We run nursery schools and check every child's health at the door each morning, which takes staff too long by hand.
We need a child health screening kiosk in robot form, which we will own, run and repair ourselves.

1. 600 a year, at a middling price.
2. It checks hands, mouth, eyes and forehead temperature of standing children aged three to six, in under five seconds, with nothing to adjust between children.
3. No surface that touches a face is shared. Everything else a child touches wipes clean with disinfectant.
4. It recognises each child by our contactless tags: ISO 14443 coins, 22 mm across and 1 mm thick.
5. Air round the hands is drawn off, and kept away from the electronics.
6. Staff standing at its side read the result on a screen of at least 9 inches.
7. At most 1,200 mm high and 700 mm deep. It passes a 650 mm gap, measured over everything that sticks out. At most 36 kg.
8. One person moves it daily over smooth floors. It stays put and upright on a 10 degree ramp.
9. It bears a child leaning with 250 N wherever arms or hands rest, and an adult's foot, 800 N, on any level surface low enough to step on.
10. A level pull of a fifth of its own weight at the top of the head must not tip it.
11. It runs on 12 V, 66 W, from a separate supply, with no mains inside, and joins our network by cable or wireless.
12. Children cannot reach the electronics without a key or tool. One technician with hand tools replaces any electronic unit within 30 minutes.
13. The maker is a sheet metal fabricator. Its rolls bend no tighter than about 30 mm radius, and tooling money covers only small moulds, for pieces up to about 300 mm.

---

**One height for three to six**

Five seconds leaves no time for anything to travel to the child. A lifting head would suit every height, but it needs a drive, guards against trapped fingers and seconds per child. I fix everything and let the child come to it. Both hands go into a bay in the chest, 230 mm wide, 182 high and 155 deep, with its floor 523 mm up. The chin rests on top of the torso, 806 mm up, roughly where a three-year-old's chin is; older children stoop. The head's front plate stands 107 mm behind the middle of the chin rest. It holds three cameras, their lamps and an infrared thermometer, and a fourth camera looks down into the bay, so everything is seen at once.

The chin is the one contact with a face. Paper covers would be a consumable, and the tag would still need reading separately. I give each child a chin card instead: a 62 x 34 mm ABS shell welded shut round the tag. It drops into a closed pocket with coved corners and no screws. The tag lies 3.5 mm above a reader under the pocket's floor. A second reader sits behind a 66 mm hole in the right side.

**Keeping it upright**

This shapes the lower half. The child stands in front, so the base comes only 8 mm ahead of the chest's face and runs far out to the rear. It rolls on four swivel casters with toe brakes. Two wheels and two feet would hold better, but staff would have to tilt the kiosk every morning.

A 265 x 60 x 45 mm steel bar, 5.6 kg, lies at the rear of the base, 34 mm off centre to balance the screen. My sum of the pieces with the ballast comes to about 34.8 kg, or 341 N. I estimate the centre of gravity 250 mm behind the chest's face and 383 mm up. With the casters trailing the worst way, the tipping edge is 210 mm ahead of it. Without the bar that would be about 167 mm.

Sideways the arm is 216 mm. At the head's top, 988 mm up, it tips at 341 x 216 / 988 = 74.6 N; forward, at 341 x 210 / 988 = 72.5 N. A fifth of the weight is 68.2 N. Both pass by less than a tenth on an estimated centre of gravity, so the first one built must be pulled until it starts to tip. More ballast hardly helps sideways, since the limit grows with the weight; only track does. Both pairs of casters therefore stand on a 470 mm track. With 390 mm in front, 430 at the rear and the front pair 20 mm further back, the base would be 80 mm narrower and the kiosk would weigh 321 N. It would then tip at 321 x 185 / 988 = 60 N sideways and 63 N forward, short of 64 N both ways. The price is a base that stands 140 mm out beyond the torso where staff come up to the screen. A pedal swung outward stands 21 mm past the skirt, and the base measures 622 mm over the pedals.

**A body from flat sheet**

A moulded body would need tools far beyond 300 mm, and formed plastic skins would still need a frame for a leaning child. Welded sheet steel is skin and frame in one, and at 600 a year it needs no tools of its own. I use DC01 from 0.8 to 2 mm, with S235, mostly 3 mm, where casters, legs, neck and hinges pull. Outside and in the bay it is powder coated, so it wipes clean. Faces are flat or curved one way only. The corners of bay, head and hands have inside radii of 32 mm or more and can be rolled. The torso's shoulders are 22 mm, too tight for the rolls, so they are step-bent on the brake. Moulding is left for the small ABS pieces: ears, cap, pod, chin cover, chin holder and the card's two halves. The widest is 256 mm.

In the base, two 3 mm rails run from end to end beside the casters, and cross ribs bring the legs' load to them. The legs are one closed column, 302 mm wide at the foot and 268 at the top, with a groove down the front. A 3 mm plate closes each end. Six M6 screws and two spring pins hold each joint, and the screws are driven from below with a straight driver.

The torso's roof is 1.2 mm sheet over three channels, 24 x 12 mm. One channel alone, 228 mm long with 250 N in its middle, sees 14.2 N m / 87 mm³ = 163 MPa, against roughly 200 as this steel usually comes. Its standard lets a designer count on only 140, so the channels' sheet must be bought with 200 certified. The bay's front edge is harder. It has no flange and spans 233 mm between the legs of the front arch. The torso's 2 mm floor stays whole under it except for small driver holes, but alone it would see about 185 MPa beside the arch's welds and sag nearly 2 mm. So a 20 x 3 mm bar is welded on edge under the floor's front. With 250 N in its middle the bar alone sees 14.6 N m / 200 mm³ = 73 MPa and sags less than 0.2 mm.

**The staff's screen**

A 10.1 inch touchscreen fills a flap in the torso's left side. Its middle is only 648 mm up, so the flap hinges along its top edge and tilts up to 60 degrees toward a standing adult. It weighs about 1.5 kg, centred some 110 mm below the pivot. At 60 degrees that is 1.5 x 9.81 x 0.11 x sin 60° = 1.4 N m, against 4 N m from two bought friction hinges, so it stays where it is put. Moving it takes up to about 25 N at the lower edge. A keyed cam lock serves as its knob. Behind the flap a welded well closes the torso, and a screwed cover closes the flap's back, so an open flap exposes only the screen's leads.

**Air, leads and getting inside**

A 60 mm fan on the bay's roof draws through 4 mm slots into a welded duct that ends at the rear wall. The computer has its own 80 mm fan, which blows inward through a filter in the rear door. Inside the torso the two airs are kept apart, but for a 0.5 mm gap round the bay camera's lens and the dry joints at the fan and behind the chest plate.

Supply and network enter low and high on the left leg and rise inside it. The computer, power board, control board and amplifier share one tray behind the bay. At 236 x 176 mm it passes the 240 x 188 doorway once its leads are unplugged, four screws are out and a glued tie mount for the screen's leads is pulled off the well. The head's leads pass through the hollow neck. Leads to flap and door have a loop at the hinge.

Body, legs and base are welded and coated separately. The flap goes on the torso first, then the legs and base from below. The head is built on the bench and bolted on from above, through holes that the cap covers. The bay slides in from the front with its lamps, fan and duct attached, then the tray from behind. Door, covers and chest plate come last.

**Check against the brief**

The model that follows has no sleeve round the screen's leads yet, no film over the brow's slots and the beeper's holes, no washable grille at the bay's fan, no seals at the bay's open joints and no straps or wall hooks. All five hold up its release.

- Cost: not costed. Parts, welding and the seven small moulds must be priced at 600 a year before release, and the buyer must be asked what a middling price is.
- Five seconds, ages three to six: to be tested, the older children's stoop above all, and whether shins meet the base's front.
- No shared face contact: the chin has its own card; whether jaw or throat touches the torso's edge is to be tested.
- Wiping: missed at the three slots in the brow, the seven holes over the beeper and the fan's slots in the bay's roof, which can only be wiped over. A thin polyester film must be stuck over brow and beeper, and the fan's slots must move to a grille that unscrews for washing. The rest is to be tested. Alcohol can craze acrylic, so the plates are PETG, which must first be tried with the disinfectant. Sound holes in the ears could only be wiped over, so the ears are closed. The loudspeakers sound into the head and out through the slots in its back; whether that is loud enough is to be tested.
- Tags: the coin fits the card. Reading it 3.5 mm off, close to steel, is to be tested; the reader is trimmed in place.
- Bay air: kept separate inside, but for the gap round the lens and the dry joints, which a foam ring and gaskets must close. The fan's flow is to be tested, and whether air from the outlet returns through the door's filter, about 125 mm lower, when the kiosk is strapped to its wall.
- Screen: met, 10.1 inch against 9.
- Size: met, 1,056 mm high against 1,200. With the pedals swung out it is 622 wide against 650 and 632 deep against 700.
- Mass: about 34.8 kg by estimate, to be weighed. The leads' sleeve, films, grille and seals may together add 1.2 kg at most.
- Moving by one person: to be tested.
- Ramp: it tips only at about 29 degrees. The brakes' grip is to be tested.
- Leaning, 250 N: to be tested. By the sums above, a roof channel sees 163 MPa and the bar under the bay's edge 73 MPa, against roughly 200, which the channels' sheet doesn't guarantee unless it is bought certified.
- Adult's foot, 800 N: to be tested, on the toes' level tops too. With a foot on the deck's front corner one caster carries about 790 N. If an uneven floor lifts the other front one and all four trail to the rear, it carries up to the whole front share, 800 x 455 / 480 + 341 x 270 / 480 = 950 N. A rating of 40 kg would cover less than half of that, so the casters are compact 50 mm ones rated for 100 kg, or 981 N, 68 mm high and with 18 mm of trail. 30 mm more height and 10 mm more trail would bring the forward pull down to 341 x 200 / 1018 = 67 N, short of a fifth of the weight.
- Pull of a fifth of the weight: to be tested. By the sums above it tips at 74.6 N sideways and 72.5 N forward against 68.2. At an ear it tips at 341 x 210 / 899 = 80 N, which a 20 kg child reaches by leaning back from it about 35 degrees. In use, two short straps, each sized for a child's weight, therefore tie two eyes on the torso's back to a wall, spread to both sides. Straps and wall hooks aren't in the model yet and must come in the box, and staff must stay beside the kiosk whenever it is not strapped. The head's 1 mm floor alone would be near yield round a neck screw at the tipping pull, and the straps allow more: a 20 kg child's weight, 196 N, is 2.7 times as much. So a 3 mm plate lies on this floor, and another under the torso's 1.2 mm roof holds the neck's nuts. In bending they are 3² / 1² = 9 and 3² / 1.2² = 6.25 times as strong as the sheets.
- Power: 12 V with no mains inside is met; 66 W isn't shown. The four branches draw 3.4 + 1.0 + 0.6 + 0.5 = 5.5 A, or 66 W at 12 V, with nothing to spare for losses in the leads and the power board. The full draw must be measured, and lamps or amplifier turned down if it is over.
- Network: met, with a socket in the leg and an antenna on the cap.
- Access: met with the flap locked, but missed with it open. While it is open, its key stays in the lock and the screen's leads are within reach, so staff must stay beside it. A sleeve screwed to well and flap must enclose the leads. How it follows the flap through 60 degrees and folds into the 4 mm behind the shut flap has to be worked out. Besides the chin card and the inlet's dust cap, only the filter's snap-on frame and pad come off by hand, and 4 mm slots lie behind them.
- Repair in 30 minutes: to be tested. Both card readers, the beeper and the bay's fan, lamps, camera and sensor are the slowest, as the bay must come out first and its nuts lie behind the tray.
- The maker's limits: met, with rolled corners of 32 mm or more against 30, and no moulding over 256 mm against 300.

design.py (build123d, millimetres) builds the pieces and their assembly, and ends with product, the parts list, where each made piece names the folder of its shop programs. Its other words: bodies: what moves as one, the first standing still; joins: how the copies of a body hold; joints: a tree, each at 0 in the pose drawn; stops: copies that meet at the end of a range; rolls: how it runs on the floor; cables: drawn only; order: each copy with the way it comes from, and how far; show: about six seconds of the product at work; along: threaded on before the wire is fixed; carries: the load of its use; yearly: how many are made in a year; spec: the ratings, loads, sizes and flows of such a product; drives: what moves each axis. Part 1 of 4:

FILE: design.py
"""Child health screening kiosk in robot form: a welded sheet steel body on four braked casters."""

import math
from functools import cache

from build123d import *


# ---------------------------------------------------------------- stock and standard holes
SLIM, LIGHT, THIN, THICK, STOUT, PLATE = 0.8, 1, 1.2, 1.5, 2, 3  # steel sheet; every sharp bend has an inside radius of one thickness
CHASSIS_T = STOUT  # the sheets are as light as their jobs allow, so that the weight lies in the ballast
FRONT_T = FLAP_T = DOOR_T = THICK
END_T = RIB_T = LEG_T = WRAP_T = THIN
HEAD_T = LINER_T = LIGHT
COVER_T = LID_T = WELL_T = SLIM
SEAM = 0.1  # fit-up gap at a weld
CLEAR = {2: 2.4, 3: 3.4, 4: 4.5, 5: 5.5, 6: 6.6, 8: 9}  # clearance holes, by screw
CLINCH = {3: (4.2, 6.3, 1.5), 4: (5.4, 7.9, 2), 5: (6.4, 8.7, 2), 6: (8.7, 11, 4)}  # hole, body, height
STANDOFF_D, LOW, HIGH = 4.2, 8, 16  # M3 clinch standoffs: hole, and lengths for boards and for cameras
WELD_STANDOFF_D, M5_STANDOFF_D = 6, 7.1
PETG_PLAY = 0.6  # round a standoff that passes through PETG; the screw seats on the standoff and leaves the PETG unstressed
WELD_NUT_COLLAR = (12.5, 1.15)  # DIN 929 M10: the sheet's hole, and the collar's height
STUD_FLANGE = (5.5, 1.2)  # ISO 13918 PT M4, after welding
DRIVER_WAY = {3: 7, 4: 9, 5: 10, 6: 12}  # holes that pass a screw on a straight driver, by screw
PILOT, BOSS_D = 2.3, 6.6  # for 2.9 tapping screws in ABS
INSERT, INSERT_BOSS = (4, 4), 7.5  # M3 heat-set inserts: hole and length, and the boss round them
GROMMET_HOLE, GROMMET_BORE = 32, 26
BUSH_HOLE, BUSH_BORE = 22, 12  # a split grommet, clipped in after the plugs have passed
TIE_H, TIE_BORE = 7, 8  # a lead's middle above its tie mount's foot, and the tie's loop
PCB, BOARD_HOLE, BOARD_R = 1.6, 3.2, 2  # circuit boards: thickness, screw holes, corners
FOAM = {"screen": 3, "duct": 6, "holder": 8, "eye": 10}  # as cut; each is squeezed by a quarter to a third
WALL, DRAFT = 2, 1  # mouldings


def square(u, v, centre=(0, 0)):
    """Four spots at +-u, +-v about a centre."""
    return [(centre[0] + i * u, centre[1] + j * v) for j in (-1, 1) for i in (-1, 1)]


def pair(u, v):
    """Two spots, left and right."""
    return [(-u, v), (u, v)]


def ring(radius, count, start=0, centre=(0, 0)):
    """Spots evenly spaced on a circle."""
    turns = [math.radians(start + 360 * k / count) for k in range(count)]
    return [(centre[0] + radius * math.cos(a), centre[1] + radius * math.sin(a)) for a in turns]


def moved(spots, centre):
    return [(u + centre[0], v + centre[1]) for u, v in spots]


def tan(degrees):
    return math.tan(math.radians(degrees))


# ---------------------------------------------------------------- casters: origin on the floor, under the swivel
CASTER_H, WHEEL_R, WHEEL_W, HUB_R, TRAIL = 68, 25, 20, 19, 18
AXLE_D, FORK_GAP, STEM = 6, 23, 15
PEDAL_PIN, PEDAL_TOE, PEDAL_SWING, SHOE_R = (40, 52), 76, 13, 1.5
RIVET_D, CASTER_RIVETS = 4, [PEDAL_PIN, (28, 53)]
CASTER_REACH, TRACK = 240, 470  # wide, against a pull from the side
CASTER_SPOTS = square(TRACK / 2, CASTER_REACH)
CASTER_TURNS = (105, -30, 0, 0)  # the way each one trails

# ---------------------------------------------------------------- base: origin in the middle of its underside
BASE_Y, BASE_H, BASE_HALF, SKIRT_H = 262, 127, 290, 28
DECK_HALF, DECK_REACH, END_LEAN = 217, 197, 30
SHOULDER_PEAK, SHOULDER_R = (267, 88), 180  # where the shoulder's two tangents meet
CORNER_X, CORNER_Y = 264, 240  # the folded-in corners, on the bottom edge
FRAME_WINDOW, FRAME_WINDOW_Y = (420, 435), -27.5
FRAME_SLOT, FRAME_SLOTS = (50, 390), pair(253, 0)
RIBS, RIB_ARCH = (-121, -5), 66  # under the legs
DECK_RIBS, DECK_RIB_H = (62, 129), 42  # under the rear deck, which gets stepped on
RAIL_X, RAIL_H = 218, 33
BALLAST, BALLAST_AT = (265, 60, 45), (-34, 210)  # flat bar, as far to the rear as the end allows, and off centre to balance the screen
BALLAST_BOLTS, BALLAST_THREAD = pair(110, 0), 16

# ---------------------------------------------------------------- legs: origin on the deck, in the plane of the shins
LEG_Y, LEG_H, LEG_HALF, LEG_DEPTH, LEG_LEAN = 138, 325, 151, 122, 3
GROOVE_HALF, GROOVE_DEPTH = 30, 42
TOE, TOE_H, KNEE, KNEE_LOW, KNEE_HIGH = 39, 45, 10, 174, 212
LEG_FRONT = [(-TOE, SEAM), (-TOE, TOE_H), (0, TOE_H), (0, KNEE_LOW), (-KNEE, KNEE_LOW), (-KNEE, KNEE_HIGH), (0, KNEE_HIGH), (0, LEG_H - SEAM)]
FOOT_BOLTS = [*pair(110, 22), *pair(110, 100), *pair(22, 100)]
HIP_BOLTS = [*pair(112, 58), *pair(93, 104), *pair(40, 104)]  # driven from below, through the foot plate
FOOT_WINDOWS = [((140, 30), [(0, 70)]), ((52, 26), pair(66, 26)), ((38, 44), pair(118, 60))]
DECK_WINDOWS = [((140, 70), [(0, 52)]), ((36, 44), pair(117, 61))]
HIP_WINDOWS = [((110, 30), [(-10, 70)]), ((80, 26), pair(80, 24))]
LEG_DOWELS, LEG_DOWEL_D = pair(85, 58), 6
RISER = (66, 94)  # where the leads pass into the torso
LEG_HATCH, LEG_COVER, LEG_HATCH_Z = (164, 204), (200, 240), 165
LEG_COVER_SCREWS = square(92, 112)
BUTTON_AT, PORT_AT, INLET_AT, RATING_AT = (61, 292), (61, 249), (68, 23), (75, 72)
BUTTON_D, INLET_D, PORT, RATING = 19, 16, (16, 18), (75, 50)
INLET_PROUD, INLET_CAP, STRAP_DROP = 9, (19, 5.5), 20  # the dust cap: across, and its skirt
PORT_SCREWS = pair(16, 0)

# ---------------------------------------------------------------- torso: origin under the middle of the chest's face
TORSO_HALF, TORSO_DEPTH, TORSO_H, TORSO_R, CHEST = 150, 300, 265, 22, 4
CHEST_SCREWS, CHEST_STANDOFF = pair(120, 239), 6
HAND_W, HAND_H, HAND_R, HAND_DEPTH, HAND_Z, HAND_SCREW = 40, 112, 37, 20, 172, (26, 18)
SPOT_AT, SPOT_D = (100, 193), 72  # the side card reader
SPOT_HOLE = 66  # keeps the steel 18 away from its 30 mm coil
HOLDER, HOLDER_Y = (64, 36, 15), 18
HOLDER_SCREWS = pair(20, 0)  # driven from below, inside the seal
HOLDER_SEAL = ((59, 29), (49, 19))  # outside and inside
POCKET_DEPTH, POCKET_LEAD = 7, 0.6  # its floor lifts the chin reader's coil clear of the roof, with the ferrite between
POCKET_R, POCKET_COVE = 3, 2  # round corners that a cloth can wipe out
READER_WAY, READER_Y = (12, 8), 1  # passes the reader's plug
CARD, CARD_DIP, CARD_LIFT = (62, 34, 9.5), 4, 0.5  # wider than the pocket, so it goes in one way up only
CARD_FOOT, CARD_LEAD, CARD_REBATE = (59, 31), (3, 5.5), 1.5  # the foot's lead-in: across, and high
CARD_FOOT_H, CARD_WALL, CARD_SHELL = POCKET_DEPTH + CARD_LIFT + CARD_REBATE, 1.5, 2.5
CARD_PLAY = 0.3  # across the rebate: the halves must slide while they are welded
DIRECTOR_H, DIRECTOR_TIP, DIRECTOR_ANGLE = 0.5, 0.2, 60  # the energy director, whose height is the weld's travel
TAG = (22, 1)
BEEPER_AT = (0, 83)
MEMBRANE = (20, 0.3)  # shuts the beeper's holes against liquid
BAY_HALF, BAY_TOP, BAY_R, BAY_DEPTH = 115, 185, 32, 155
BAY_ROOF, BAY_BACK = BAY_TOP + LINER_T, BAY_DEPTH + LINER_T
BAY_LAMPS, BAY_CAMERA, HAND_SENSOR, EXHAUST = pair(42, 30), (0, 66), (-45, 105), (50, 120)
LAMP_BOARD, LAMP_SCREWS, LAMP_WINDOW, LAMP_DIFFUSER = (72, 22), pair(31, 0), (46, 10), (52, 16, 2)
BAY_CARRIER, BAY_CARRIER_SCREWS = (58, 36), pair(23, 0)
BAY_WAYS = [(0, 90, 216), (EXHAUST[0], 38, 251)]  # middle, half width and top of the openings that the bay's fittings pass
EXHAUST_FAN, COOLING_FAN, FAN_H = (60, 50), (80, 71.5), 25  # frame and hole pitch of 60 and 80 mm fans
DUCT_HALF, DUCT_H, DUCT_FRONT, DUCT_SEAL = 35, 37, 37, 4
DUCT_MOUTH = ((72, 42), (58, 27))  # outside and inside of its flange and seal
DUCT_Z = BAY_ROOF + FAN_H
DUCT_REACH = TORSO_DEPTH - CHASSIS_T - DUCT_SEAL - EXHAUST[1]
DUCT_TAIL = DUCT_REACH - THIN
POST_H, POST_IN, POST_WEB, POST_OUT, POST_DEPTH = 203, 79, 98, 118, 20
POST_Z = CHASSIS_T + POST_H / 2  # bay studs, tray and door are centred on this height
BAY_STUDS, TRAY_SCREWS = square(86, 52), square(108, 82)
DOORWAY, DOOR = (240, 188), (252, 200)
DOOR_PIVOT, DOOR_SWING, DOOR_HINGES = (-130, 5), 120, (-65, 65)
LEAF_SCREWS, FIXED_LEAF_X, DOOR_LEAF_X = (-12, 12), -11, 17
JAMB_EDGE, JAMB_FLANGE = -121, 20
JAMB_SCREWS = [(DOOR_PIVOT[0] + FIXED_LEAF_X, POST_Z + z + dz) for z in DOOR_HINGES for dz in LEAF_SCREWS]
LOCK_AT, LOCK_D, LOCK_FLATS, LOCK_L, LOCK_TOOTH = (100, 35), 19, 16, 16, (8, (-10, -7))
DOOR_FAN, GUARD = (-20, 0), 1.6
FILTER, FILTER_BASE, FILTER_PAD, FILTER_WALL, FILTER_BARB = 84, 3.5, 4, 1.4, 0.5

# ---------------------------------------------------------------- screen flap: origin on its pivot
FLAP_W, FLAP_TOP, FLAP_BOTTOM, FLAP_FACE, FLAP_DEPTH, FLAP_GAP = 255, 8, -217, 7.5, 24.5, 2
FLAP_PIVOT, FLAP_SWING = (TORSO_HALF - FLAP_FACE, 155, 228.5), 60
FLAP_BACK = FLAP_FACE - FLAP_T
HEM_R, HEM_LEG = 1.5 * FLAP_T, 4 * FLAP_T  # open hems on the three edges that a finger can meet: outside radius, and leg
SCREEN_Z, SCREEN_WINDOW, SCREEN, SCREEN_SEAL = -100.5, (227, 141), (238, 156, 8), 2  # 10.1 inch, 16:10
SCREEN_BACK = FLAP_BACK - SCREEN_SEAL - SCREEN[2]
BAR_Y, BAR_SCREW = 61, 84
SCREEN_COVER, SCREEN_COVER_Z, SCREEN_COVER_POST = (245, 203, 2), -110.5, 20
SCREEN_COVER_SCREWS = [*pair(44, -16.5), *pair(105, -203)]
KNOB_AT, KNOB_D, KNOB_FOOT, KNOB_FOOT_H, KNOB_WAIST, KNOB_L = (34, -203), 20, 18, 7, 9, 22
KNOB_BARREL, KNOB_FLATS, KNOB_BARREL_L, KNOB_CORE, KNOB_TOOTH = 12, 10.5, 8, 8, (5.5, (0.5, 2.5))  # the knob is a keyed cam lock
KNOB_CAM, KNOB_SQUARE, KNOB_CAM_FACE = (22, 10, 2), 5.5, -KNOB_BARREL_L - 1  # the cam's reach, width and thickness
CAM_SLOT, CAM_SLOT_Y = (5, 28), -7  # where the cam passes the flap's lower flange
KEEPER, KEEPER_PLAY = (30, 7), 0.5
BUMPERS, BUMPER_H = pair(118, FLAP_BOTTOM + 2), 3
WELL_FACE = FLAP_FACE - FLAP_DEPTH - BUMPER_H  # the closed well behind the flap
WELL_BACK, WELL_BUSH, WELL_DRAINS = WELL_FACE - WELL_T, (44, 5), [(136, 50), (136, 275)]
FLAP_HINGES, HINGE_L, HINGE_REACH, HINGE_FOOT = (-88, 88), 36, 44, 3
RAIL_FLANGES = (22, 26)  # upper and lower
RAIL_CUT, RAIL_CUTS = (128, 20), (-180, 0)  # length and top of the gaps for the chest's screw and the screen's leads
ROOF_RIB, ROOF_RIBS = (24, 12), (52, 106, 264)  # the last two flank the plate under the neck
SILL_BAR_H = 20
STRAP_EYE, STRAP_EYE_D, STRAP_EYES, STRAP_EYE_Z = (40, 24), 12, pair(110, TORSO_DEPTH), 225  # above the door, beside the air outlet
HINGE_PAD_H, HINGE_PAD_Z, HINGE_SEAT, HINGE_LEAF = 15, -12.5, FLAP_BACK - PLATE, 2.5
PAD_SCREWS, HINGE_SCREWS = pair(11, 0), [(-37.5, -10), (-37.5, 10)]
RAIL_SCREWS = [spot for y in FLAP_HINGES for spot in moved(HINGE_SCREWS, (0, y))]

# ---------------------------------------------------------------- electronics tray: origin in the middle of its front face
TRAY_HALF, TRAY_H, TRAY_WING = 118, 176, 105
ITX, ITX_HOLE = 170, 4  # Mini-ITX, with its parts toward +y and its connector edge at the top
ITX_SCREWS = [(78.65, 74.84), (-78.83, 51.98), (78.65, -80.1), (-78.83, -80.1)]  # Mini-ITX holes C, F, H and J
ITX_SEAT, TRAY_WINDOW = LINER_T + LOW, (140, 140)
POWER_BOARD, CONTROL_BOARD, AMPLIFIER = (66, 90), (76, 90), (40, 50)  # up, and toward the rear
POWER_AT, CONTROL_AT, AMPLIFIER_AT = (-41, 56), (34, 56), (-45, 56)
POWER_WING = -4  # top of the short wing, which leaves the screen's leads and the lock room


def corner_holes(board):
    return square(board[0] / 2 - 4.5, board[1] / 2 - 4.5)


# ---------------------------------------------------------------- neck and head: origin in the middle of the head's front
NECK, NECK_R, NECK_ROOM = (140, 100, 15), 5, (92, 66)
NECK_BOLTS = [*pair(55, 0), (0, -41), (0, 41)]  # driven from above, through holes that the cap covers
NECK_DOWELS, NECK_DOWEL_D, NECK_WAY = pair(58, 36), 4, (-22, 10)
HEAD_Y, HEAD_HALF, HEAD_TOP, HEAD_R, HEAD_DEPTH = 125, 128, 94, 33, 148
HEAD_MID, HEAD_SEAM = HEAD_DEPTH / 2, 78  # the seam lies underneath
HEAD_COVER_SCREWS, HEAD_FRAME_W = square(80, 84), 17
FACE, WINDOW_HALF, WINDOW_TOP, WINDOW_R, CHIN_LINE = 3, 110, 76, 26, -31
BEZEL_SCREWS, BEZEL_STANDOFF = pair(76, 84), 5
BROW_SLOTS, BROW_SLOT = [(-29, 84), (0, 84), (29, 84)], (23, 4)
EYES, EYE_HALF, EYE_H, EYE_R, EYE_LINE = pair(60, 7), 21, 58, 9, 6
EYE_BOARD, EYE_SCREWS, EYE_BAFFLE = (64, 92), [(0, -42), (0, 42)], ((64, 78), (50, 62))
EYE_CAMERAS, MOUTH = [(0, 26), (0, -7)], (0, -61)
LENS_D, LENS_L, MOUTH_LENS_L, CAMERA_SCREWS, CAMERA_POST = 14, 24, 32, [(-14, -14), (14, 14)], 3  # 32 mm board cameras
LENS_SEAT = LENS_D + 4  # passes a lens holder
CARRIER, CARRIER_Z, CARRIER_SCREWS = (56, 130), -15, [*pair(23, -28), *pair(23, 44)]
MOUTH_D, MOUTH_BOARD, MOUTH_SCREWS, MOUTH_PROUD = 50, (100, 42), pair(32, 0), 11
CHIN_BULGE, CHIN_SCREWS, CHIN_SEAT = (4.5, 10, 6), pair(110, -47), 7  # depth at its top, middle and bottom
POD, POD_Z, POD_HUMP, POD_SCREWS, POD_SENSORS, SENSOR_CAN = (46, 17, 40), 60, 10, pair(18.5, 0), pair(8, 0), 8.2
POD_WINDOW = 12  # the proximity sensor's oval window
POD_LEAD = 25  # where its pilot holes begin
EAR_AT, EAR_D, EAR_H, EAR_TOP_D, EAR_TOP_H = (75, 5), 72, 20, 46, 30
EAR_SCREWS, EAR_LEAD = ring(25, 3, 90), 6  # driven from inside the head, into bosses that seat on its wall
SPEAKER_D, SPEAKER_HOLES, SPEAKER_HOLE_D = 40, ring(13, 6), 7
CAP_FOOT, CAP_TOP, CAP_H, CAP_TURN = 100, 38, 35, -45
CAP_SCREWS, SCREW_WELL = [(0, 38), (-38, 0)], 6.6  # sunk in its two rear faces
CAP_SLOPE = math.degrees(math.atan2((CAP_FOOT - CAP_TOP) / 2, CAP_H))
ANTENNA_D, ANTENNA_H, ANTENNA_STUD, SENSOR_D = 33, 33, 10, 12

# ---------------------------------------------------------------- where the links stand
LEG_Z = CASTER_H + BASE_H
TORSO_Z = LEG_Z + LEG_H
HEAD_Z = TORSO_Z + TORSO_H + NECK[2] + HEAD_TOP
NECK_Y = HEAD_Y + HEAD_MID
TRAY_Y = BAY_BACK + POST_DEPTH


def front(y):
    """The plane that looks forward at y; its axes are x and z."""
    return Plane.XZ.offset(-y)


def side(x):
    """The plane that looks to +x; its axes are y and z."""
    return Plane.YZ.offset(x)


def level(z):
    return Plane.XY.offset(z)


LEG_SIDE = Plane((LEG_HALF, 0, 0), (0, 1, 0), (1, 0, tan(LEG_LEAN)))
CAP_FACE = Plane((0, -(CAP_FOOT + CAP_TOP) / 4, CAP_H / 2), (1, 0, 0), (0, -1, tan(CAP_SLOPE)))


# ================================================================ features that many pieces share
def holes(plane, spots, d, reach=4):
    """Round holes through the wall that lies at the plane."""
    with BuildSketch(plane) as sketch:
        with Locations(*spots):
            Circle(d / 2)
    extrude(sketch.sketch, reach, both=True, mode=Mode.SUBTRACT)


def windows(plane, spots, width, height, radius=2, reach=4):
    """Windows with round corners through the wall that lies at the plane."""
    with BuildSketch(plane) as sketch:
        with Locations(*spots):
            RectangleRounded(width, height, radius)
    extrude(sketch.sketch, reach, both=True, mode=Mode.SUBTRACT)


def slots(plane, spots, length, width, turn=0, reach=4):
    """Slots with round ends through the wall that lies at the plane."""
    with BuildSketch(plane) as sketch:
        with Locations(*spots):
            SlotOverall(length, width, rotation=turn)
    extrude(sketch.sketch, reach, both=True, mode=Mode.SUBTRACT)


def grille(plane, centre, d, width=4, pitch=6.5):
    """Slots that fill a circle, too narrow for a finger."""
    rows = int((d / 2 - width) / pitch)
    for k in range(-rows, rows + 1):
        slots(plane, [(centre[0], centre[1] + k * pitch)], 2 * round(math.sqrt((d / 2) ** 2 - (k * pitch) ** 2)), width)


def outline(plane, corners, radii=()):
    """A polygon whose corners have the given radii (0: sharp)."""
    with BuildSketch() as sketch:
        with BuildLine():
            Polyline(*corners, close=True)
        make_face()
        for corner, radius in zip(corners, radii):
            if radius:
                fillet(sketch.vertices().sort_by_distance((*corner, 0))[0], radius)
    face = sketch.face()
    return plane * Sketch([face if face.normal_at().Z > 0 else -face])


def arch(plane, half, bottom, top, radius):
    """A rectangle whose two upper corners are round."""
    return outline(plane, [(-half, bottom), (half, bottom), (half, top), (-half, top)], (0, 0, radius, radius))


def bent(plane, path, t, radii=None):
    """The section of a bent sheet. The path is one of its faces, with the metal on the left; radii are inside radii."""
    points = [Vector(p) for p in path]
    lefts = [Vector(a.Y - b.Y, b.X - a.X).normalized() for a, b in zip(points, points[1:])]
    mitres = [lefts[0], *((a + b) / (1 + a.dot(b)) for a, b in zip(lefts, lefts[1:])), lefts[-1]]
    other = [((p + m * t).X, (p + m * t).Y) for p, m in zip(points, mitres)]
    outside = [a.cross(b).Z > 0 for a, b in zip(lefts, lefts[1:])]
    radii = radii or [t] * len(outside)
    near = [0, *(r + t * out for r, out in zip(radii, outside)), 0]
    far = [0, *(r + t * (not out) for r, out in zip(radii, outside)), 0]
    return outline(plane, [*path, *other[::-1]], [*near, *far[::-1]])


def hem(plane, spots, t):
    """The section of open hems, each about a spot, with its legs toward +x."""
    with BuildSketch(plane) as sketch:
        with Locations(*spots):
            for radius, mode in ((HEM_R, Mode.ADD), (HEM_R - t, Mode.SUBTRACT)):
                Circle(radius, mode=mode)
                Rectangle(HEM_LEG, 2 * radius, align=(Align.MIN, Align.CENTER), mode=mode)
    return sketch.sketch


def lock_hole(plane, spot, d, flats, reach=4):
    """A hole whose two flats keep a lock's barrel from turning."""
    with BuildSketch(plane) as sketch:
        with Locations(spot):
            Circle(d / 2 + 0.15)
            Rectangle(flats + 0.3, 2 * d, mode=Mode.INTERSECT)
    extrude(sketch.sketch, reach, both=True, mode=Mode.SUBTRACT)


def rod(d, start, end, spots=((0, 0),), plane=Plane.XY, mode=Mode.ADD, taper=0):
    """Round posts or bores along the plane's normal, from start to end."""
    with BuildSketch(plane.offset(start)) as sketch:
        with Locations(*spots):
            Circle(d / 2)
    extrude(sketch.sketch, end - start, taper=taper, mode=mode)


def block(x, y, z, mode=Mode.ADD):
    """A box between three pairs of limits."""
    with Locations((sum(x) / 2, sum(y) / 2, sum(z) / 2)):
        Box(abs(x[1] - x[0]), abs(y[1] - y[0]), abs(z[1] - z[0]), mode=mode)


def hexagon(flats, start, end, mode=Mode.ADD):
    with BuildSketch(level(start)) as sketch:
        RegularPolygon(flats / 2, 6, major_radius=False)
    extrude(sketch.sketch, end - start, mode=mode)


def turned(profile, radii=()):
    """A profile of (radius, z) revolved about z."""
    revolve(outline(Plane.XZ, profile, radii), Axis.Z)


def panel(width, height, t, radius=2, centre=(0, 0)):
    """A flat blank with round corners, lying on z = 0."""
    with BuildSketch() as sketch:
        with Locations(centre):
            RectangleRounded(width, height, radius)
    extrude(sketch.sketch, t)


# ================================================================ base
def base_prism():
    """The base's outer section, drawn out beyond both ends."""
    right = [(BASE_HALF, 0), (BASE_HALF, SKIRT_H), SHOULDER_PEAK, (DECK_HALF, BASE_H)]
    radii = [0, 2 * THICK, SHOULDER_R, 2 * THICK]
    with BuildPart() as prism:
        extrude(outline(Plane.XZ, right + [(-x, z) for x, z in right[::-1]], radii + radii[::-1]), BASE_Y + 20, both=True)
    return prism.part


def end_y(z):
    """How far the base's ends stand from its middle at height z."""
    return DECK_REACH + (BASE_H - z) * tan(END_LEAN)


def base_ends(inset):
    """The room between the two leaning ends and their folded corners, measured inset below their outer faces."""
    with BuildPart() as room:
        Box(4 * BASE_HALF, 4 * BASE_HALF, 2 * BASE_H + 40)
        for j in (-1, 1):
            split(bisect_by=Plane((0, j * DECK_REACH, BASE_H), z_dir=(0, j, tan(END_LEAN))).offset(-inset), keep=Keep.BOTTOM)
            for i in (-1, 1):
                top = Vector(i * BASE_HALF, j * end_y(SKIRT_H), SKIRT_H)
                normal = (Vector(i * CORNER_X, j * end_y(0), 0) - top).cross(Vector(i * BASE_HALF, j * CORNER_Y, 0) - top)
                split(bisect_by=Plane(top, z_dir=normal * -i * j).offset(-inset), keep=Keep.BOTTOM)
        fillet([room.edges().sort_by_distance((x, y, 0))[0] for x, y in square(CORNER_X, end_y(0))], 2 * END_T - inset)
    return room.part


def base_skin(body, t):
    """A layer under the deck, the shoulders and the skirts."""
    return Solid.thicken(Shell([f for f in body.faces() if abs(f.normal_at().Y) < 1e-6 and f.normal_at().Z > -0.5]), -t)


def make_base_cover():
    """Deck, creases, rolled shoulders and skirts in one blank; its edges are square to the sheet."""
    body = base_prism() & base_ends(END_T + SEAM / 2)
    deck = LEG_Y - BASE_Y
    with BuildPart() as cover:
        add(base_skin(body, THICK))
        holes(level(BASE_H), moved(FOOT_BOLTS, (0, deck)), CLEAR[6])
        holes(level(BASE_H), moved(LEG_DOWELS, (0, deck)), LEG_DOWEL_D + 0.5)
    return cover.part


def make_base_end():
    """The leaning front or rear, with its two lower corners folded in."""
    body = base_prism() & base_ends(0)
    with BuildPart() as end:
        add(Solid.thicken(Shell([f for f in body.faces() if f.normal_at().Y < -0.1]), -END_T))
    return end.part


def make_base_frame():
    x, y = BASE_HALF - THICK - SEAM, end_y(PLATE) - END_T / math.cos(math.radians(END_LEAN)) - SEAM
    quarter = [(x, CORNER_Y - 3), (CORNER_X - 4, y)]
    half = quarter + [(-u, v) for u, v in quarter[::-1]]
    with BuildPart() as frame:
        extrude(outline(Plane.XY, half + [(-u, -v) for u, v in half]), PLATE)
        windows(Plane.XY, [(0, FRAME_WINDOW_Y)], *FRAME_WINDOW, 30)
        windows(Plane.XY, FRAME_SLOTS, *FRAME_SLOT, 20)
        holes(Plane.XY, CASTER_SPOTS, WELD_NUT_COLLAR[0])
        holes(Plane.XY, moved(BALLAST_BOLTS, BALLAST_AT), CLEAR[8])
    return frame.part


def base_web(t, bottom):
    """A web that stands across the base, under its cover."""
    body = base_prism()
    block((-BASE_HALF, BASE_HALF), (-t / 2, t / 2), (bottom, BASE_H))
    add(body, mode=Mode.INTERSECT)
    add(base_skin(body, THICK + SEAM), mode=Mode.SUBTRACT)


def make_base_rib():
    """Takes the load of the legs down to the rails."""
    with BuildPart() as rib:
        base_web(THICK, PLATE)
        extrude(arch(Plane.XZ, FRAME_WINDOW[0] / 2, 0, RIB_ARCH, 40), THICK, both=True, mode=Mode.SUBTRACT)
        windows(Plane.XZ, pair(RAIL_X, 0), PLATE + 0.6, 2 * (RAIL_H + SEAM), 0.2)
    return rib.part


def make_deck_rib():
    """Takes the load of a foot on the deck out to the shoulders."""
    with BuildPart() as rib:
        base_web(RIB_T, BASE_H - DECK_RIB_H)
    return rib.part


def make_base_rail():
    """Stands on the frame beside two casters, from end to end, and takes their load and their knocks."""
    foot, top = (end_y(z) - END_T / math.cos(math.radians(END_LEAN)) - SEAM for z in (PLATE, RAIL_H))
    with BuildPart() as rail:
        extrude(outline(Plane.YZ, [(-foot, PLATE), (foot, PLATE), (top, RAIL_H), (-top, RAIL_H)]), PLATE / 2, both=True)
    return rail.part


def make_deck_plate():
    """Lies under the deck between the front ribs; the legs are bolted through it. Origin under the legs' own."""
    near, far = (y + BASE_Y - LEG_Y for y in RIBS[:2])
    with BuildPart() as plate:
        panel(2 * LEG_HALF, far - near - THICK - 2 * SEAM, PLATE, 3, (0, (near + far) / 2))
        for size, spots in DECK_WINDOWS:
            windows(Plane.XY, spots, *size, 12)
        holes(Plane.XY, FOOT_BOLTS, CLEAR[6])
        holes(Plane.XY, LEG_DOWELS, LEG_DOWEL_D + 1)
    return plate.part


def make_ballast():
    """Brings the centre of gravity to the middle of the track, and back from the child."""
    with BuildPart() as ballast:
        Box(*BALLAST, align=(Align.CENTER, Align.CENTER, Align.MIN))
        rod(8, 0, BALLAST_THREAD, BALLAST_BOLTS, mode=Mode.SUBTRACT)
        rod(6.8, 0, BALLAST_THREAD + 4, BALLAST_BOLTS, mode=Mode.SUBTRACT)
    return ballast.part


# ================================================================ legs
def leg_half(z, inset=0):
    return LEG_HALF - inset - z * tan(LEG_LEAN)


def leg_taper(inset, rear):
    """The room between the two leaning sides, up to the rear face."""
    corners = [(-leg_half(0, inset), 0), (leg_half(0, inset), 0), (leg_half(LEG_H, inset), LEG_H), (-leg_half(LEG_H, inset), LEG_H)]
    with BuildPart() as taper:
        extrude(outline(front(rear), corners), rear + 2 * TOE)
        fillet(taper.faces().sort_by(Axis.Y)[-1].edges().sort_by(SortBy.LENGTH)[-2:], 2 * LEG_T - inset)
    return taper.part


def leg_profile(rear):
    """A leg from the side, with toe and knee band."""
    out, inside = 2 * LEG_T, LEG_T
    return outline(Plane.YZ, [*LEG_FRONT, (rear, LEG_H - SEAM), (rear, SEAM)], (0, out, inside, inside, out, out, inside))


def make_leg_shell():
    """Back and both outer sides."""
    back = front(LEG_DEPTH)
    with BuildPart() as shell:
        add(leg_taper(0, LEG_DEPTH))
        add(leg_taper(LEG_T, LEG_DEPTH - LEG_T), mode=Mode.SUBTRACT)
        extrude(leg_profile(LEG_DEPTH + 1), LEG_HALF + 1, both=True, mode=Mode.INTERSECT)
        windows(back, [(0, LEG_HATCH_Z)], *LEG_HATCH, 10)
        holes(back, moved(LEG_COVER_SCREWS, (0, LEG_HATCH_Z)), CLINCH[4][0])
        holes(LEG_SIDE, [BUTTON_AT], BUTTON_D + 0.3)
        holes(LEG_SIDE, [INLET_AT], INLET_D + 0.3)
        windows(LEG_SIDE, [PORT_AT], *PORT, 1)
        holes(LEG_SIDE, moved(PORT_SCREWS, PORT_AT), CLEAR[3])
    return shell.part


def make_leg_groove():
    """The groove that parts the column into two legs."""
    path = [(-GROOVE_HALF, -KNEE), (-GROOVE_HALF, GROOVE_DEPTH), (GROOVE_HALF, GROOVE_DEPTH), (GROOVE_HALF, -KNEE)]
    with BuildPart() as groove:
        extrude(bent(Plane.XY, path, LEG_T), LEG_H)
        extrude(leg_profile(LEG_DEPTH), LEG_HALF, both=True, mode=Mode.INTERSECT)
    return groove.part


def make_toe_cheek():
    """Closes a toe toward the groove; a piece of its own, as the groove would be too deep to fold with it."""
    with BuildPart() as cheek:
        extrude(outline(Plane.XY, [(-TOE, SEAM), (-TOE, TOE_H), (-KNEE - SEAM, TOE_H), (-KNEE - SEAM, SEAM)], (0, 2 * LEG_T)), LEG_T)
    return cheek.part


def make_leg_front(hand):
    """Toe, shin, knee band and thigh in one strip; hand is 1 for the robot's left."""
    inner = GROOVE_HALF + LEG_T + SEAM
    edges = [(inner, 0), (leg_half(0, LEG_T + SEAM), 0), (leg_half(LEG_H, LEG_T + SEAM), LEG_H), (inner, LEG_H)]
    with BuildPart() as strip:
        extrude(bent(Plane.YZ, LEG_FRONT[::-1], LEG_T), LEG_HALF)
        extrude(outline(Plane.XZ, edges), 2 * TOE, both=True, mode=Mode.INTERSECT)
        if hand < 0:
            mirror(about=Plane.YZ, mode=Mode.REPLACE)
    return strip.part


def leg_plate(z, openings):
    """A flange plate that fills the column at height z."""
    x, near, far, notch = leg_half(z, LEG_T + SEAM), LEG_T + SEAM, LEG_DEPTH - LEG_T - SEAM, GROOVE_HALF + LEG_T + SEAM
    right = [(notch, GROOVE_DEPTH + near), (notch, near), (x, near), (x, far)]
    radii = [LEG_T, 0, 0, 2 * LEG_T]
    extrude(outline(Plane.XY, right + [(-u, v) for u, v in right[::-1]], radii + radii[::-1]), PLATE)
    for size, spots in openings:
        windows(Plane.XY, spots, *size, 8)
    holes(Plane.XY, LEG_DOWELS, LEG_DOWEL_D)


def make_foot_plate():
    with BuildPart() as plate:
        leg_plate(PLATE, FOOT_WINDOWS)
        holes(Plane.XY, FOOT_BOLTS, CLINCH[6][0])
        holes(Plane.XY, HIP_BOLTS, DRIVER_WAY[6])
    return plate.part


def make_hip_plate():
    with BuildPart() as plate:
        leg_plate(LEG_H, HIP_WINDOWS)
        holes(Plane.XY, HIP_BOLTS, CLEAR[6])
        holes(Plane.XY, [RISER], GROMMET_HOLE + 8)
    return plate.part


def make_leg_cover():
    with BuildPart() as cover:
        panel(*LEG_COVER, COVER_T, 6)
        holes(Plane.XY, LEG_COVER_SCREWS, CLEAR[4])
    return cover.part


def make_rating_plate():
    with BuildPart() as plate:
        panel(*RATING, 0.8)
    return plate.part


# ================================================================ torso
def make_torso_wrap():
    """Both sides and the roof."""
    path = [(TORSO_HALF, 0), (TORSO_HALF, TORSO_H), (-TORSO_HALF, TORSO_H), (-TORSO_HALF, 0)]
    roof, neck = level(TORSO_H), (0, NECK_Y)
    opening = (FLAP_PIVOT[1], FLAP_PIVOT[2] + (FLAP_TOP + FLAP_BOTTOM) / 2)
    with BuildPart() as wrap:
        extrude(bent(front(TORSO_DEPTH), path, WRAP_T, [TORSO_R - WRAP_T] * 2), TORSO_DEPTH - CHEST)
        windows(side(TORSO_HALF), [opening], FLAP_W + 2 * FLAP_GAP, FLAP_TOP - FLAP_BOTTOM + 2 * FLAP_GAP, 1)
        holes(side(-TORSO_HALF), [SPOT_AT], SPOT_HOLE)
        holes(roof, moved(NECK_BOLTS, neck), CLEAR[5])
        holes(roof, moved(NECK_DOWELS, neck), NECK_DOWEL_D + 0.4)
        holes(roof, moved([NECK_WAY], neck), GROMMET_HOLE)
        holes(roof, moved(HOLDER_SCREWS, (0, HOLDER_Y)), CLEAR[3])
        windows(roof, [(0, HOLDER_Y + READER_Y)], *READER_WAY)
        holes(roof, [BEEPER_AT, *ring(5, 6, centre=BEEPER_AT)], 2.5)
    return wrap.part


def make_torso_chassis():
    """Floor and back; the floor is whole under the bay, whose sill a child leans on."""
    inside, floor, back, legs = TORSO_HALF - WRAP_T - SEAM, Plane.XY, front(TORSO_DEPTH), (0, LEG_Y)
    with BuildPart() as chassis:
        extrude(bent(Plane.YZ, [(CHEST, 0), (TORSO_DEPTH, 0), (TORSO_DEPTH, TORSO_H)], CHASSIS_T), inside, both=True)
        extrude(arch(back, inside, -1, TORSO_H - WRAP_T - SEAM, TORSO_R - WRAP_T - SEAM), TORSO_DEPTH, mode=Mode.INTERSECT)
        holes(floor, moved(HIP_BOLTS, legs), CLINCH[6][0])
        holes(floor, moved(LEG_DOWELS, legs), LEG_DOWEL_D + 0.5)
        holes(floor, moved([RISER], legs), GROMMET_HOLE)
        holes(floor, moved(RAIL_SCREWS, FLAP_PIVOT), DRIVER_WAY[4])  # the bay's floor and the hip plate cover these
        holes(floor, WELL_DRAINS, 4)
        holes(floor, moved(HOLDER_SCREWS, (0, HOLDER_Y)), DRIVER_WAY[3])  # the bay's floor covers these
        windows(back, [(0, POST_Z)], *DOORWAY, 4)
        slots(back, [(EXHAUST[0] + 7 * (k + 0.5), DUCT_Z + DUCT_H / 2) for k in range(-4, 4)], DUCT_MOUTH[1][1], 4.5, 90)
        holes(back, JAMB_SCREWS, CLEAR[3] + 0.6)
    return chassis.part


def make_jamb():
    """An angle that stiffens the back wall from floor to shoulder where the door's hinges pull on it."""
    back = TORSO_DEPTH - CHASSIS_T
    path = [(JAMB_EDGE, back - JAMB_FLANGE), (JAMB_EDGE, back), (WRAP_T + SEAM - TORSO_HALF, back)]
    with BuildPart() as jamb:
        extrude(bent(level(2 * CHASSIS_T + SEAM), path, STOUT), TORSO_H - TORSO_R - 2 * CHASSIS_T)
        holes(front(back), JAMB_SCREWS, CLINCH[3][0])
    return jamb.part


def make_sill_bar():
    """Stands on edge under the floor's front, where a child leans on the bay's sill."""
    with BuildPart() as bar:
        extrude(arch(Plane.XY, TORSO_HALF - WRAP_T - SEAM, 0, SILL_BAR_H, 6), PLATE)
    return bar.part


def make_strap_eye():
    """Takes the hook of a strap that ties the torso to a wall."""
    with BuildPart() as eye:
        extrude(arch(Plane.XY, STRAP_EYE[0] / 2, 0, STRAP_EYE[1], 10), PLATE)
        holes(Plane.XY, [(0, STRAP_EYE[1] / 2 + 1)], STRAP_EYE_D)
    return eye.part


def make_torso_front():
    """The arch behind the chest plate."""
    inside = WRAP_T + SEAM
    with BuildPart() as frame:
        extrude(arch(Plane.XY, TORSO_HALF - inside, CHASSIS_T, TORSO_H - inside, TORSO_R - inside), FRONT_T)
        extrude(arch(Plane.XY, BAY_HALF + LINER_T + 0.6, 0, BAY_ROOF + 0.6, BAY_R + LINER_T), FRONT_T, mode=Mode.SUBTRACT)
        for x, half, top in BAY_WAYS:
            extrude(Pos(x, 0) * arch(Plane.XY, half, 0, top, 1), FRONT_T, mode=Mode.SUBTRACT)
        holes(Plane.XY, CHEST_SCREWS, M5_STANDOFF_D)
    return frame.part


def make_post():
    """A Z post: the bay is bolted to its front flange, the tray to its rear one."""
    path = [(POST_IN, 0), (POST_WEB, 0), (POST_WEB, POST_DEPTH - THICK), (POST_OUT, POST_DEPTH - THICK)]
    with BuildPart() as post:
        extrude(bent(Plane.XY, path, THICK), POST_H / 2, both=True)
        holes(front(0), BAY_STUDS[1::2], STUD_FLANGE[0] + 1)
        holes(front(POST_DEPTH), TRAY_SCREWS[1::2], CLINCH[4][0])
    return post.part


def make_hinge_rail():
    """A channel under the roof, behind the well; the hinges are screwed up against its lower flange. Origin on the flap's pivot."""
    roof, start, end = TORSO_H - WRAP_T - FLAP_PIVOT[2], CHEST + FRONT_T + SEAM, TORSO_DEPTH - CHASSIS_T - SEAM
    path = [(WELL_BACK - RAIL_FLANGES[1], HINGE_FOOT / 2), (WELL_BACK, HINGE_FOOT / 2), (WELL_BACK, roof), (WELL_BACK - RAIL_FLANGES[0], roof)]
    with BuildPart() as rail:
        extrude(bent(front(end - FLAP_PIVOT[1]), path, PLATE), end - start)
        windows(side(WELL_BACK), [(y, 0) for y in RAIL_CUTS], RAIL_CUT[0], 2 * RAIL_CUT[1], 4, RAIL_FLANGES[1])
        holes(level(HINGE_FOOT), RAIL_SCREWS, CLINCH[4][0])
    return rail.part


def make_roof_rib():
    """A channel under the roof that runs from the right shoulder to the hinge rail."""
    width, depth = ROOF_RIB
    path = [(width / 2, -depth), (width / 2, 0), (-width / 2, 0), (-width / 2, -depth)]
    with BuildPart() as rib:
        extrude(bent(side(TORSO_R - TORSO_HALF), path, RIB_T), TORSO_HALF - TORSO_R + FLAP_PIVOT[0] + WELL_BACK - RAIL_FLANGES[0] - SEAM)
    return rib.part


def make_screen_well():
    """Closes the torso behind the flap from floor to roof, and backs the opening's edges. Origin on the flap's pivot."""
    z = FLAP_PIVOT[2]
    inside, half = WRAP_T + SEAM, FLAP_W / 2 + FLAP_GAP
    path = [(FLAP_FACE, -half), (WELL_FACE, -half), (WELL_FACE, half), (FLAP_FACE, half)]
    floor, roof = CHASSIS_T - z, TORSO_H - inside - z
    section = [(WELL_BACK, floor), (FLAP_FACE - inside, floor), (FLAP_FACE - inside, roof), (WELL_BACK, roof)]
    with BuildPart() as well:
        extrude(bent(level(floor), path, WELL_T), roof - floor)
        extrude(outline(Plane.XZ, section, (0, 0, TORSO_R - inside)), FLAP_W, both=True, mode=Mode.INTERSECT)
        windows(side(WELL_FACE), [(y, 0) for y in FLAP_HINGES], HINGE_L + 0.6, HINGE_FOOT + 0.6, 0.2)  # these locate the hinges
        holes(side(WELL_FACE), [WELL_BUSH], BUSH_HOLE)
    return well.part


def make_keeper():
    """Stands on the torso's floor under the shut flap; the knob's cam turns down behind it."""
    with BuildPart() as keeper:
        panel(*KEEPER, PLATE, 1)
    return keeper.part


def hand_outline(inset):
    x, z = HAND_W - inset, HAND_H / 2 - inset
    return outline(Plane.XY, [(SEAM, -z), (x, -z), (x, z), (SEAM, z)], (0, HAND_R - inset, HAND_R - inset))


def make_hand_rim():
    path = [(0, -HAND_H / 2), (HAND_W, -HAND_H / 2), (HAND_W, HAND_H / 2), (0, HAND_H / 2)]
    with BuildPart() as rim:
        extrude(bent(Plane.XY, path, THIN, [HAND_R - THIN] * 2), HAND_DEPTH)
    return rim.part


def make_hand_back():
    with BuildPart() as back:
        extrude(hand_outline(THIN + SEAM), LIGHT)
    return back.part


def make_hand_front():
    """Backs the whole of the PETG; its standoff also vents the hand."""
    with BuildPart() as plate:
        extrude(hand_outline(THIN + SEAM), THICK)
        holes(Plane.XY, [HAND_SCREW], STANDOFF_D)
    return plate.part


def make_hand_plate():
    with BuildPart() as plate:
        extrude(hand_outline(0), CHEST)
        holes(Plane.XY, [HAND_SCREW], STANDOFF_D + PETG_PLAY)
    return plate.part


def make_chest_plate():
    with BuildPart() as plate:
        extrude(arch(Plane.XY, TORSO_HALF, 0, TORSO_H, TORSO_R), CHEST)
        extrude(arch(Plane.XY, BAY_HALF, 0, BAY_TOP, BAY_R), CHEST, mode=Mode.SUBTRACT)
        holes(Plane.XY, CHEST_SCREWS, M5_STANDOFF_D + PETG_PLAY)
    return plate.part


def make_reader_window():
    """Closes the hole in the steel through which the side reader sees a card."""
    with BuildPart() as window:
        rod(SPOT_D, 0, 0.5)
    return window.part


def tapered(width, depth, radius, start, end, mode=Mode.ADD, taper=DRAFT):
    """A drafted block with round corners that narrows from start to end."""
    with BuildSketch(level(start)) as sketch:
        RectangleRounded(width, depth, radius)
    extrude(sketch.sketch, end - start, taper=taper, mode=mode)


def bosses(spots, lead, floor, root=1):
    """Bosses for tapping screws, from a shell's rim up into its roof. A wider lead keeps each pilot hole short."""
    rod(BOSS_D, floor + root, 0, spots, taper=DRAFT / 2)
    rod(PILOT + 0.1, lead, floor, spots, mode=Mode.SUBTRACT, taper=DRAFT / 2)
    rod(CLEAR[3] + 0.2, 0, lead, spots, mode=Mode.SUBTRACT, taper=DRAFT / 2)


def tapered_ring(width, depth, radius, root, start, end, taper):
    """A rib that runs round a rectangle of these outer sizes, and thins from start to end."""
    lean = abs(end - start) * tan(taper)
    with BuildPart() as rib:
        tapered(width, depth, radius, start, end, taper=taper)
        tapered(width - 2 * (root - lean), depth - 2 * (root - lean), radius - root + lean, end, start, Mode.SUBTRACT, taper)
    return rib.part


def chin_holder_body():
    """Hollow underneath, for the reader and for the seal that the pocket's floor presses onto the roof."""
    floor, foot = POCKET_DEPTH + WALL, HOLDER[2]
    with BuildPart() as body:
        tapered(HOLDER[0], HOLDER[1], 2.5, 0, foot)
        tapered(HOLDER[0] - 2 * WALL - 0.5, HOLDER[1] - 2 * WALL - 0.5, 1, foot, floor, Mode.SUBTRACT)
        rod(INSERT_BOSS, floor, foot, HOLDER_SCREWS, taper=DRAFT / 2)
        rod(INSERT[0], foot, floor, HOLDER_SCREWS, mode=Mode.SUBTRACT, taper=DRAFT / 2)
    return body.part


def make_chin_holder():
    """A closed, smooth pocket with a flared mouth; origin on its rim, z down to the roof."""
    width, depth = HOLDER[0] - 2 * WALL, HOLDER[1] - 2 * WALL
    with BuildPart() as pocket:
        tapered(width, depth, POCKET_R, 0, POCKET_DEPTH)
        fillet(pocket.faces().sort_by(Axis.Z)[-1].edges(), POCKET_COVE)
        tapered(width + 2 * POCKET_LEAD, depth + 2 * POCKET_LEAD, POCKET_R + POCKET_LEAD, 0, 2 * POCKET_LEAD, taper=35)
    with BuildPart() as holder:
        add(chin_holder_body())
        add(pocket.part, mode=Mode.SUBTRACT)
    return holder.part


def make_holder_seal():
    """Closed-cell foam, stuck on the roof round the reader and the holder's screws."""
    return gasket(*HOLDER_SEAL, FOAM["holder"])


def chin_card_body(inset=0):
    """A block whose top dips to take the chin."""
    dip_r = 60
    with BuildPart() as body:
        tapered(CARD[0] - 2 * inset, CARD[1] - 2 * inset, 6 - inset, 0, CARD[2] - inset)
        rod(2 * (dip_r + inset), -CARD[1], CARD[1], [(0, CARD[2] - CARD_DIP + dip_r)], Plane.XZ, Mode.SUBTRACT)
        fillet([e for e in body.edges() if e.bounding_box().min.Z > 1], 0.8 if inset else 1.5)
    return body.part


def make_chin_card():
    """The upper shell; a rebate in its rim locates the base, and the rebate's ledge is the land of the weld."""
    with BuildPart() as card:
        add(chin_card_body())
        add(chin_card_body(CARD_SHELL), mode=Mode.SUBTRACT)
        tapered(CARD_FOOT[0] + CARD_PLAY, CARD_FOOT[1] + CARD_PLAY, 4.5, 0, CARD_REBATE, Mode.SUBTRACT)
    return card.part


def card_base_body(inset=0):
    """A cup whose sides slope in toward its foot; origin on its rim, z down."""
    shoulder, slope = CARD_FOOT_H - CARD_LEAD[1], math.degrees(math.atan2(*CARD_LEAD))
    with BuildPart() as body:
        tapered(CARD_FOOT[0] - 2 * inset, CARD_FOOT[1] - 2 * inset, 4.5 - inset, 0, shoulder)
        extrude(body.faces().sort_by(Axis.Z)[-1], CARD_LEAD[1] - inset, taper=slope)
    return body.part

def make_card_base():
    """Shuts the child's tag in; an energy director runs round its rim, under the middle of the shell's ledge."""
    root = DIRECTOR_TIP + 2 * DIRECTOR_H * tan(DIRECTOR_ANGLE / 2)
    inset = (CARD_FOOT[0] - CARD[0] + 2 * CARD_SHELL) / 4 - root / 2
    director = tapered_ring(CARD_FOOT[0] - 2 * inset, CARD_FOOT[1] - 2 * inset, 4.5 - inset, root, 0, -DIRECTOR_H, DIRECTOR_ANGLE / 2)
    with BuildPart() as base:
        add(card_base_body())
        add(card_base_body(CARD_WALL), mode=Mode.SUBTRACT)
        add(director)
    return base.part


# ================================================================ hand bay and exhaust
def fan_holes(fan, centre=(0, 0)):
    return square(fan[1] / 2, fan[1] / 2, centre)


def make_bay_arch():
    """Sides and roof of the hand bay."""
    path = [(-BAY_HALF, CHASSIS_T), (-BAY_HALF, BAY_TOP), (BAY_HALF, BAY_TOP), (BAY_HALF, CHASSIS_T)]
    roof = level(BAY_TOP)
    with BuildPart() as bay:
        extrude(bent(front(BAY_BACK), path, LINER_T, [BAY_R] * 2), BAY_BACK - CHEST)
        windows(roof, BAY_LAMPS, *LAMP_WINDOW)
        holes(roof, [*(s for lamp in BAY_LAMPS for s in moved(LAMP_SCREWS, lamp)), *moved(BAY_CARRIER_SCREWS, BAY_CAMERA)], STANDOFF_D)
        holes(roof, [BAY_CAMERA], LENS_D + 1)
        holes(roof, [HAND_SENSOR], SENSOR_D + 0.3)
        holes(roof, fan_holes(EXHAUST_FAN, EXHAUST), CLEAR[4])
        grille(roof, EXHAUST, EXHAUST_FAN[0] - 6)
    return bay.part


def make_bay_floor():
    """Floor and back of the hand bay."""
    with BuildPart() as floor:
        extrude(bent(Plane.YZ, [(CHEST, CHASSIS_T), (BAY_BACK, CHASSIS_T), (BAY_BACK, BAY_TOP)], LINER_T), BAY_HALF - SEAM, both=True)
        extrude(arch(front(BAY_BACK), BAY_HALF - SEAM, 0, BAY_TOP - SEAM, BAY_R - SEAM), BAY_BACK, mode=Mode.INTERSECT)
    return floor.part


def make_duct():
    """Nose and floor of the way from the exhaust fan to the back wall."""
    half, top = DUCT_HALF - LID_T - SEAM, DUCT_H - LID_T - SEAM
    with BuildPart() as duct:
        extrude(bent(Plane.YZ, [(-DUCT_FRONT, top), (-DUCT_FRONT, 0), (DUCT_TAIL, 0)], LINER_T), half, both=True)
        extrude(arch(Plane.XZ, half, 0, top, LID_T), DUCT_REACH, both=True, mode=Mode.INTERSECT)
        holes(Plane.XY, [(0, 0)], EXHAUST_FAN[0] - 6)
        holes(Plane.XY, fan_holes(EXHAUST_FAN), CLINCH[4][0])
    return duct.part


def make_duct_lid():
    """Top and sides; the seams are welded tight."""
    path = [(DUCT_HALF, 0), (DUCT_HALF, DUCT_H), (-DUCT_HALF, DUCT_H), (-DUCT_HALF, 0)]
    flank = [(-DUCT_FRONT, 0), (DUCT_TAIL, 0), (DUCT_TAIL, DUCT_H), (-DUCT_FRONT, DUCT_H)]
    with BuildPart() as lid:
        extrude(bent(front(DUCT_TAIL), path, LID_T), DUCT_TAIL + DUCT_FRONT)
        extrude(outline(Plane.YZ, flank, [2 * LINER_T]), DUCT_HALF, both=True, mode=Mode.INTERSECT)
    return lid.part


def gasket(outer, inner, t):
    with BuildPart() as seal:
        panel(*outer, t, 3)
        windows(Plane.XY, [(0, 0)], *inner, 1, t)
    return seal.part


def make_duct_flange():
    """Gives the seal a flat face at the duct's rear end."""
    return gasket(*DUCT_MOUTH, THIN)


def make_duct_seal():
    return gasket(*DUCT_MOUTH, FOAM["duct"])


def make_lamp_diffuser():
    with BuildPart() as diffuser:
        panel(*LAMP_DIFFUSER)
    return diffuser.part


def camera_seats(spots):
    """A hole for each lens holder, and two tapped M2 holes beside it."""
    holes(Plane.XY, spots, LENS_SEAT)
    holes(Plane.XY, [s for spot in spots for s in moved(CAMERA_SCREWS, spot)], 2)


def make_bay_carrier():
    with BuildPart() as carrier:
        panel(*BAY_CARRIER, STOUT, 3)
        camera_seats([(0, 0)])
        holes(Plane.XY, BAY_CARRIER_SCREWS, CLEAR[3])
    return carrier.part


# ================================================================ screen flap, door and tray
def make_flap():
    """A pan for the screen, with hemmed flanges. Its two lower corners are welded up and dressed round, but drawn open as folded."""
    half, edge, relief = FLAP_W / 2, FLAP_FACE - FLAP_DEPTH + HEM_R, 2 * FLAP_T + 0.4
    short_half = half - 2 * HEM_R - 0.4  # the lower flange is folded last, and its punch stands between the side hems
    face, foot, height = side(FLAP_FACE), level(FLAP_BOTTOM + relief), FLAP_TOP - FLAP_BOTTOM - relief
    cam = (FLAP_FACE + KNOB_CAM_FACE - KNOB_CAM[2] / 2, KNOB_AT[0] + CAM_SLOT_Y)
    with BuildPart() as flap:
        extrude(bent(foot, [(edge, -half), (FLAP_FACE, -half), (FLAP_FACE, half), (edge, half)], FLAP_T), height)
        extrude(hem(foot, [(edge, HEM_R - half), (edge, half - HEM_R)], FLAP_T), height)
        extrude(bent(Plane.XZ, [(edge, FLAP_BOTTOM), (FLAP_FACE, FLAP_BOTTOM), (FLAP_FACE, 0)], FLAP_T), short_half, both=True)
        extrude(hem(Plane.XZ, [(edge, FLAP_BOTTOM + HEM_R)], FLAP_T), short_half, both=True)
        windows(face, [(0, SCREEN_Z)], *SCREEN_WINDOW, 1)
        lock_hole(face, KNOB_AT, KNOB_BARREL, KNOB_FLATS)
        windows(level(FLAP_BOTTOM), [cam], *CAM_SLOT, 1, FLAP_T)
    return flap.part


def make_hinge_pad():
    """Lies under a hinge's leaf, and leads its torque out to the flap's folded edge. Origin between its tapped holes."""
    near, far = -HINGE_L / 2, FLAP_W / 2 - 2 * FLAP_T - FLAP_HINGES[1]
    with BuildPart() as pad:
        panel(far - near, HINGE_PAD_H, PLATE, 1, ((near + far) / 2, 0))
        holes(Plane.XY, PAD_SCREWS, 3)
    return pad.part


def make_screen_cover():
    """Closes the flap's back over the screen's driver and its leads."""
    with BuildPart() as cover:
        panel(*SCREEN_COVER, 3, (0, SCREEN_COVER_Z))
        holes(Plane.XY, SCREEN_COVER_SCREWS, CLEAR[3] + 0.4)
    return cover.part


def make_screen_seal():
    return gasket(SCREEN[:2], SCREEN_WINDOW, FOAM["screen"])


def make_screen_bar():
    """A channel that presses the screen against its seal."""
    with BuildPart() as bar:
        extrude(bent(Plane.XZ, [(-10, 8), (-10, 0), (10, 0), (10, 8)], THIN), BAR_SCREW + 5, both=True)
        holes(Plane.XY, [(0, -BAR_SCREW), (0, BAR_SCREW)], CLEAR[3])
    return bar.part


def make_door():
    """Origin in the middle of its inner face."""
    face = Plane.XZ
    with BuildPart() as door:
        with BuildSketch(face):
            RectangleRounded(*DOOR, 5)
        extrude(amount=-DOOR_T)
        grille(face, DOOR_FAN, COOLING_FAN[0] - 6)
        holes(face, fan_holes(COOLING_FAN, DOOR_FAN), CLEAR[4])
        slots(face, [(x, z) for x in (-55, 0, 55) for z in (64, 72, 80)], 48, 4)
        holes(face, [(DOOR_PIVOT[0] + DOOR_LEAF_X, z + dz) for z in DOOR_HINGES for dz in LEAF_SCREWS], CLINCH[3][0])
        lock_hole(face, LOCK_AT, LOCK_D, LOCK_FLATS)
    return door.part


def make_tray():
    """A U whose wings carry the small boards. Origin in the middle of its front face."""
    path = [(-TRAY_HALF, TRAY_WING), (-TRAY_HALF, 0), (TRAY_HALF, 0), (TRAY_HALF, TRAY_WING)]
    with BuildPart() as tray:
        extrude(bent(Plane.XY, path, LINER_T), TRAY_H / 2, both=True)
        block((TRAY_HALF - 2, TRAY_HALF), (10, TRAY_WING), (POWER_WING, TRAY_H / 2), Mode.SUBTRACT)
        holes(Plane.XZ, TRAY_SCREWS, CLEAR[4])
        windows(Plane.XZ, [(0, 0)], *TRAY_WINDOW, 10)
        for x, board, centre in WING_BOARDS:
            spots = [(v, u) for u, v in moved(corner_holes(board), centre)]
            holes(side(x), spots, STANDOFF_D)
            if centre[0] < POWER_WING:  # the driver comes through the other wing, or over the short one
                holes(side(-x), spots, DRIVER_WAY[3])
    return tray.part


WING_BOARDS = [(TRAY_HALF, POWER_BOARD, POWER_AT), (-TRAY_HALF, CONTROL_BOARD, CONTROL_AT), (-TRAY_HALF, AMPLIFIER, AMPLIFIER_AT)]


# ================================================================ circuit boards, bare
def board(size, screws, lens=False):
    with BuildPart() as pcb:
        panel(*size, PCB, BOARD_R)
        holes(Plane.XY, screws, BOARD_HOLE)
        if lens:
            holes(Plane.XY, [(0, 0)], LENS_SEAT)
    return pcb.part


def make_power_board():
    return board(POWER_BOARD, corner_holes(POWER_BOARD))


def make_control_board():
    return board(CONTROL_BOARD, corner_holes(CONTROL_BOARD))


def make_eye_board():
    return board(EYE_BOARD, EYE_SCREWS)


def make_mouth_board():
    return board(MOUTH_BOARD, MOUTH_SCREWS, lens=True)


def make_lamp_board():
    return board(LAMP_BOARD, LAMP_SCREWS)
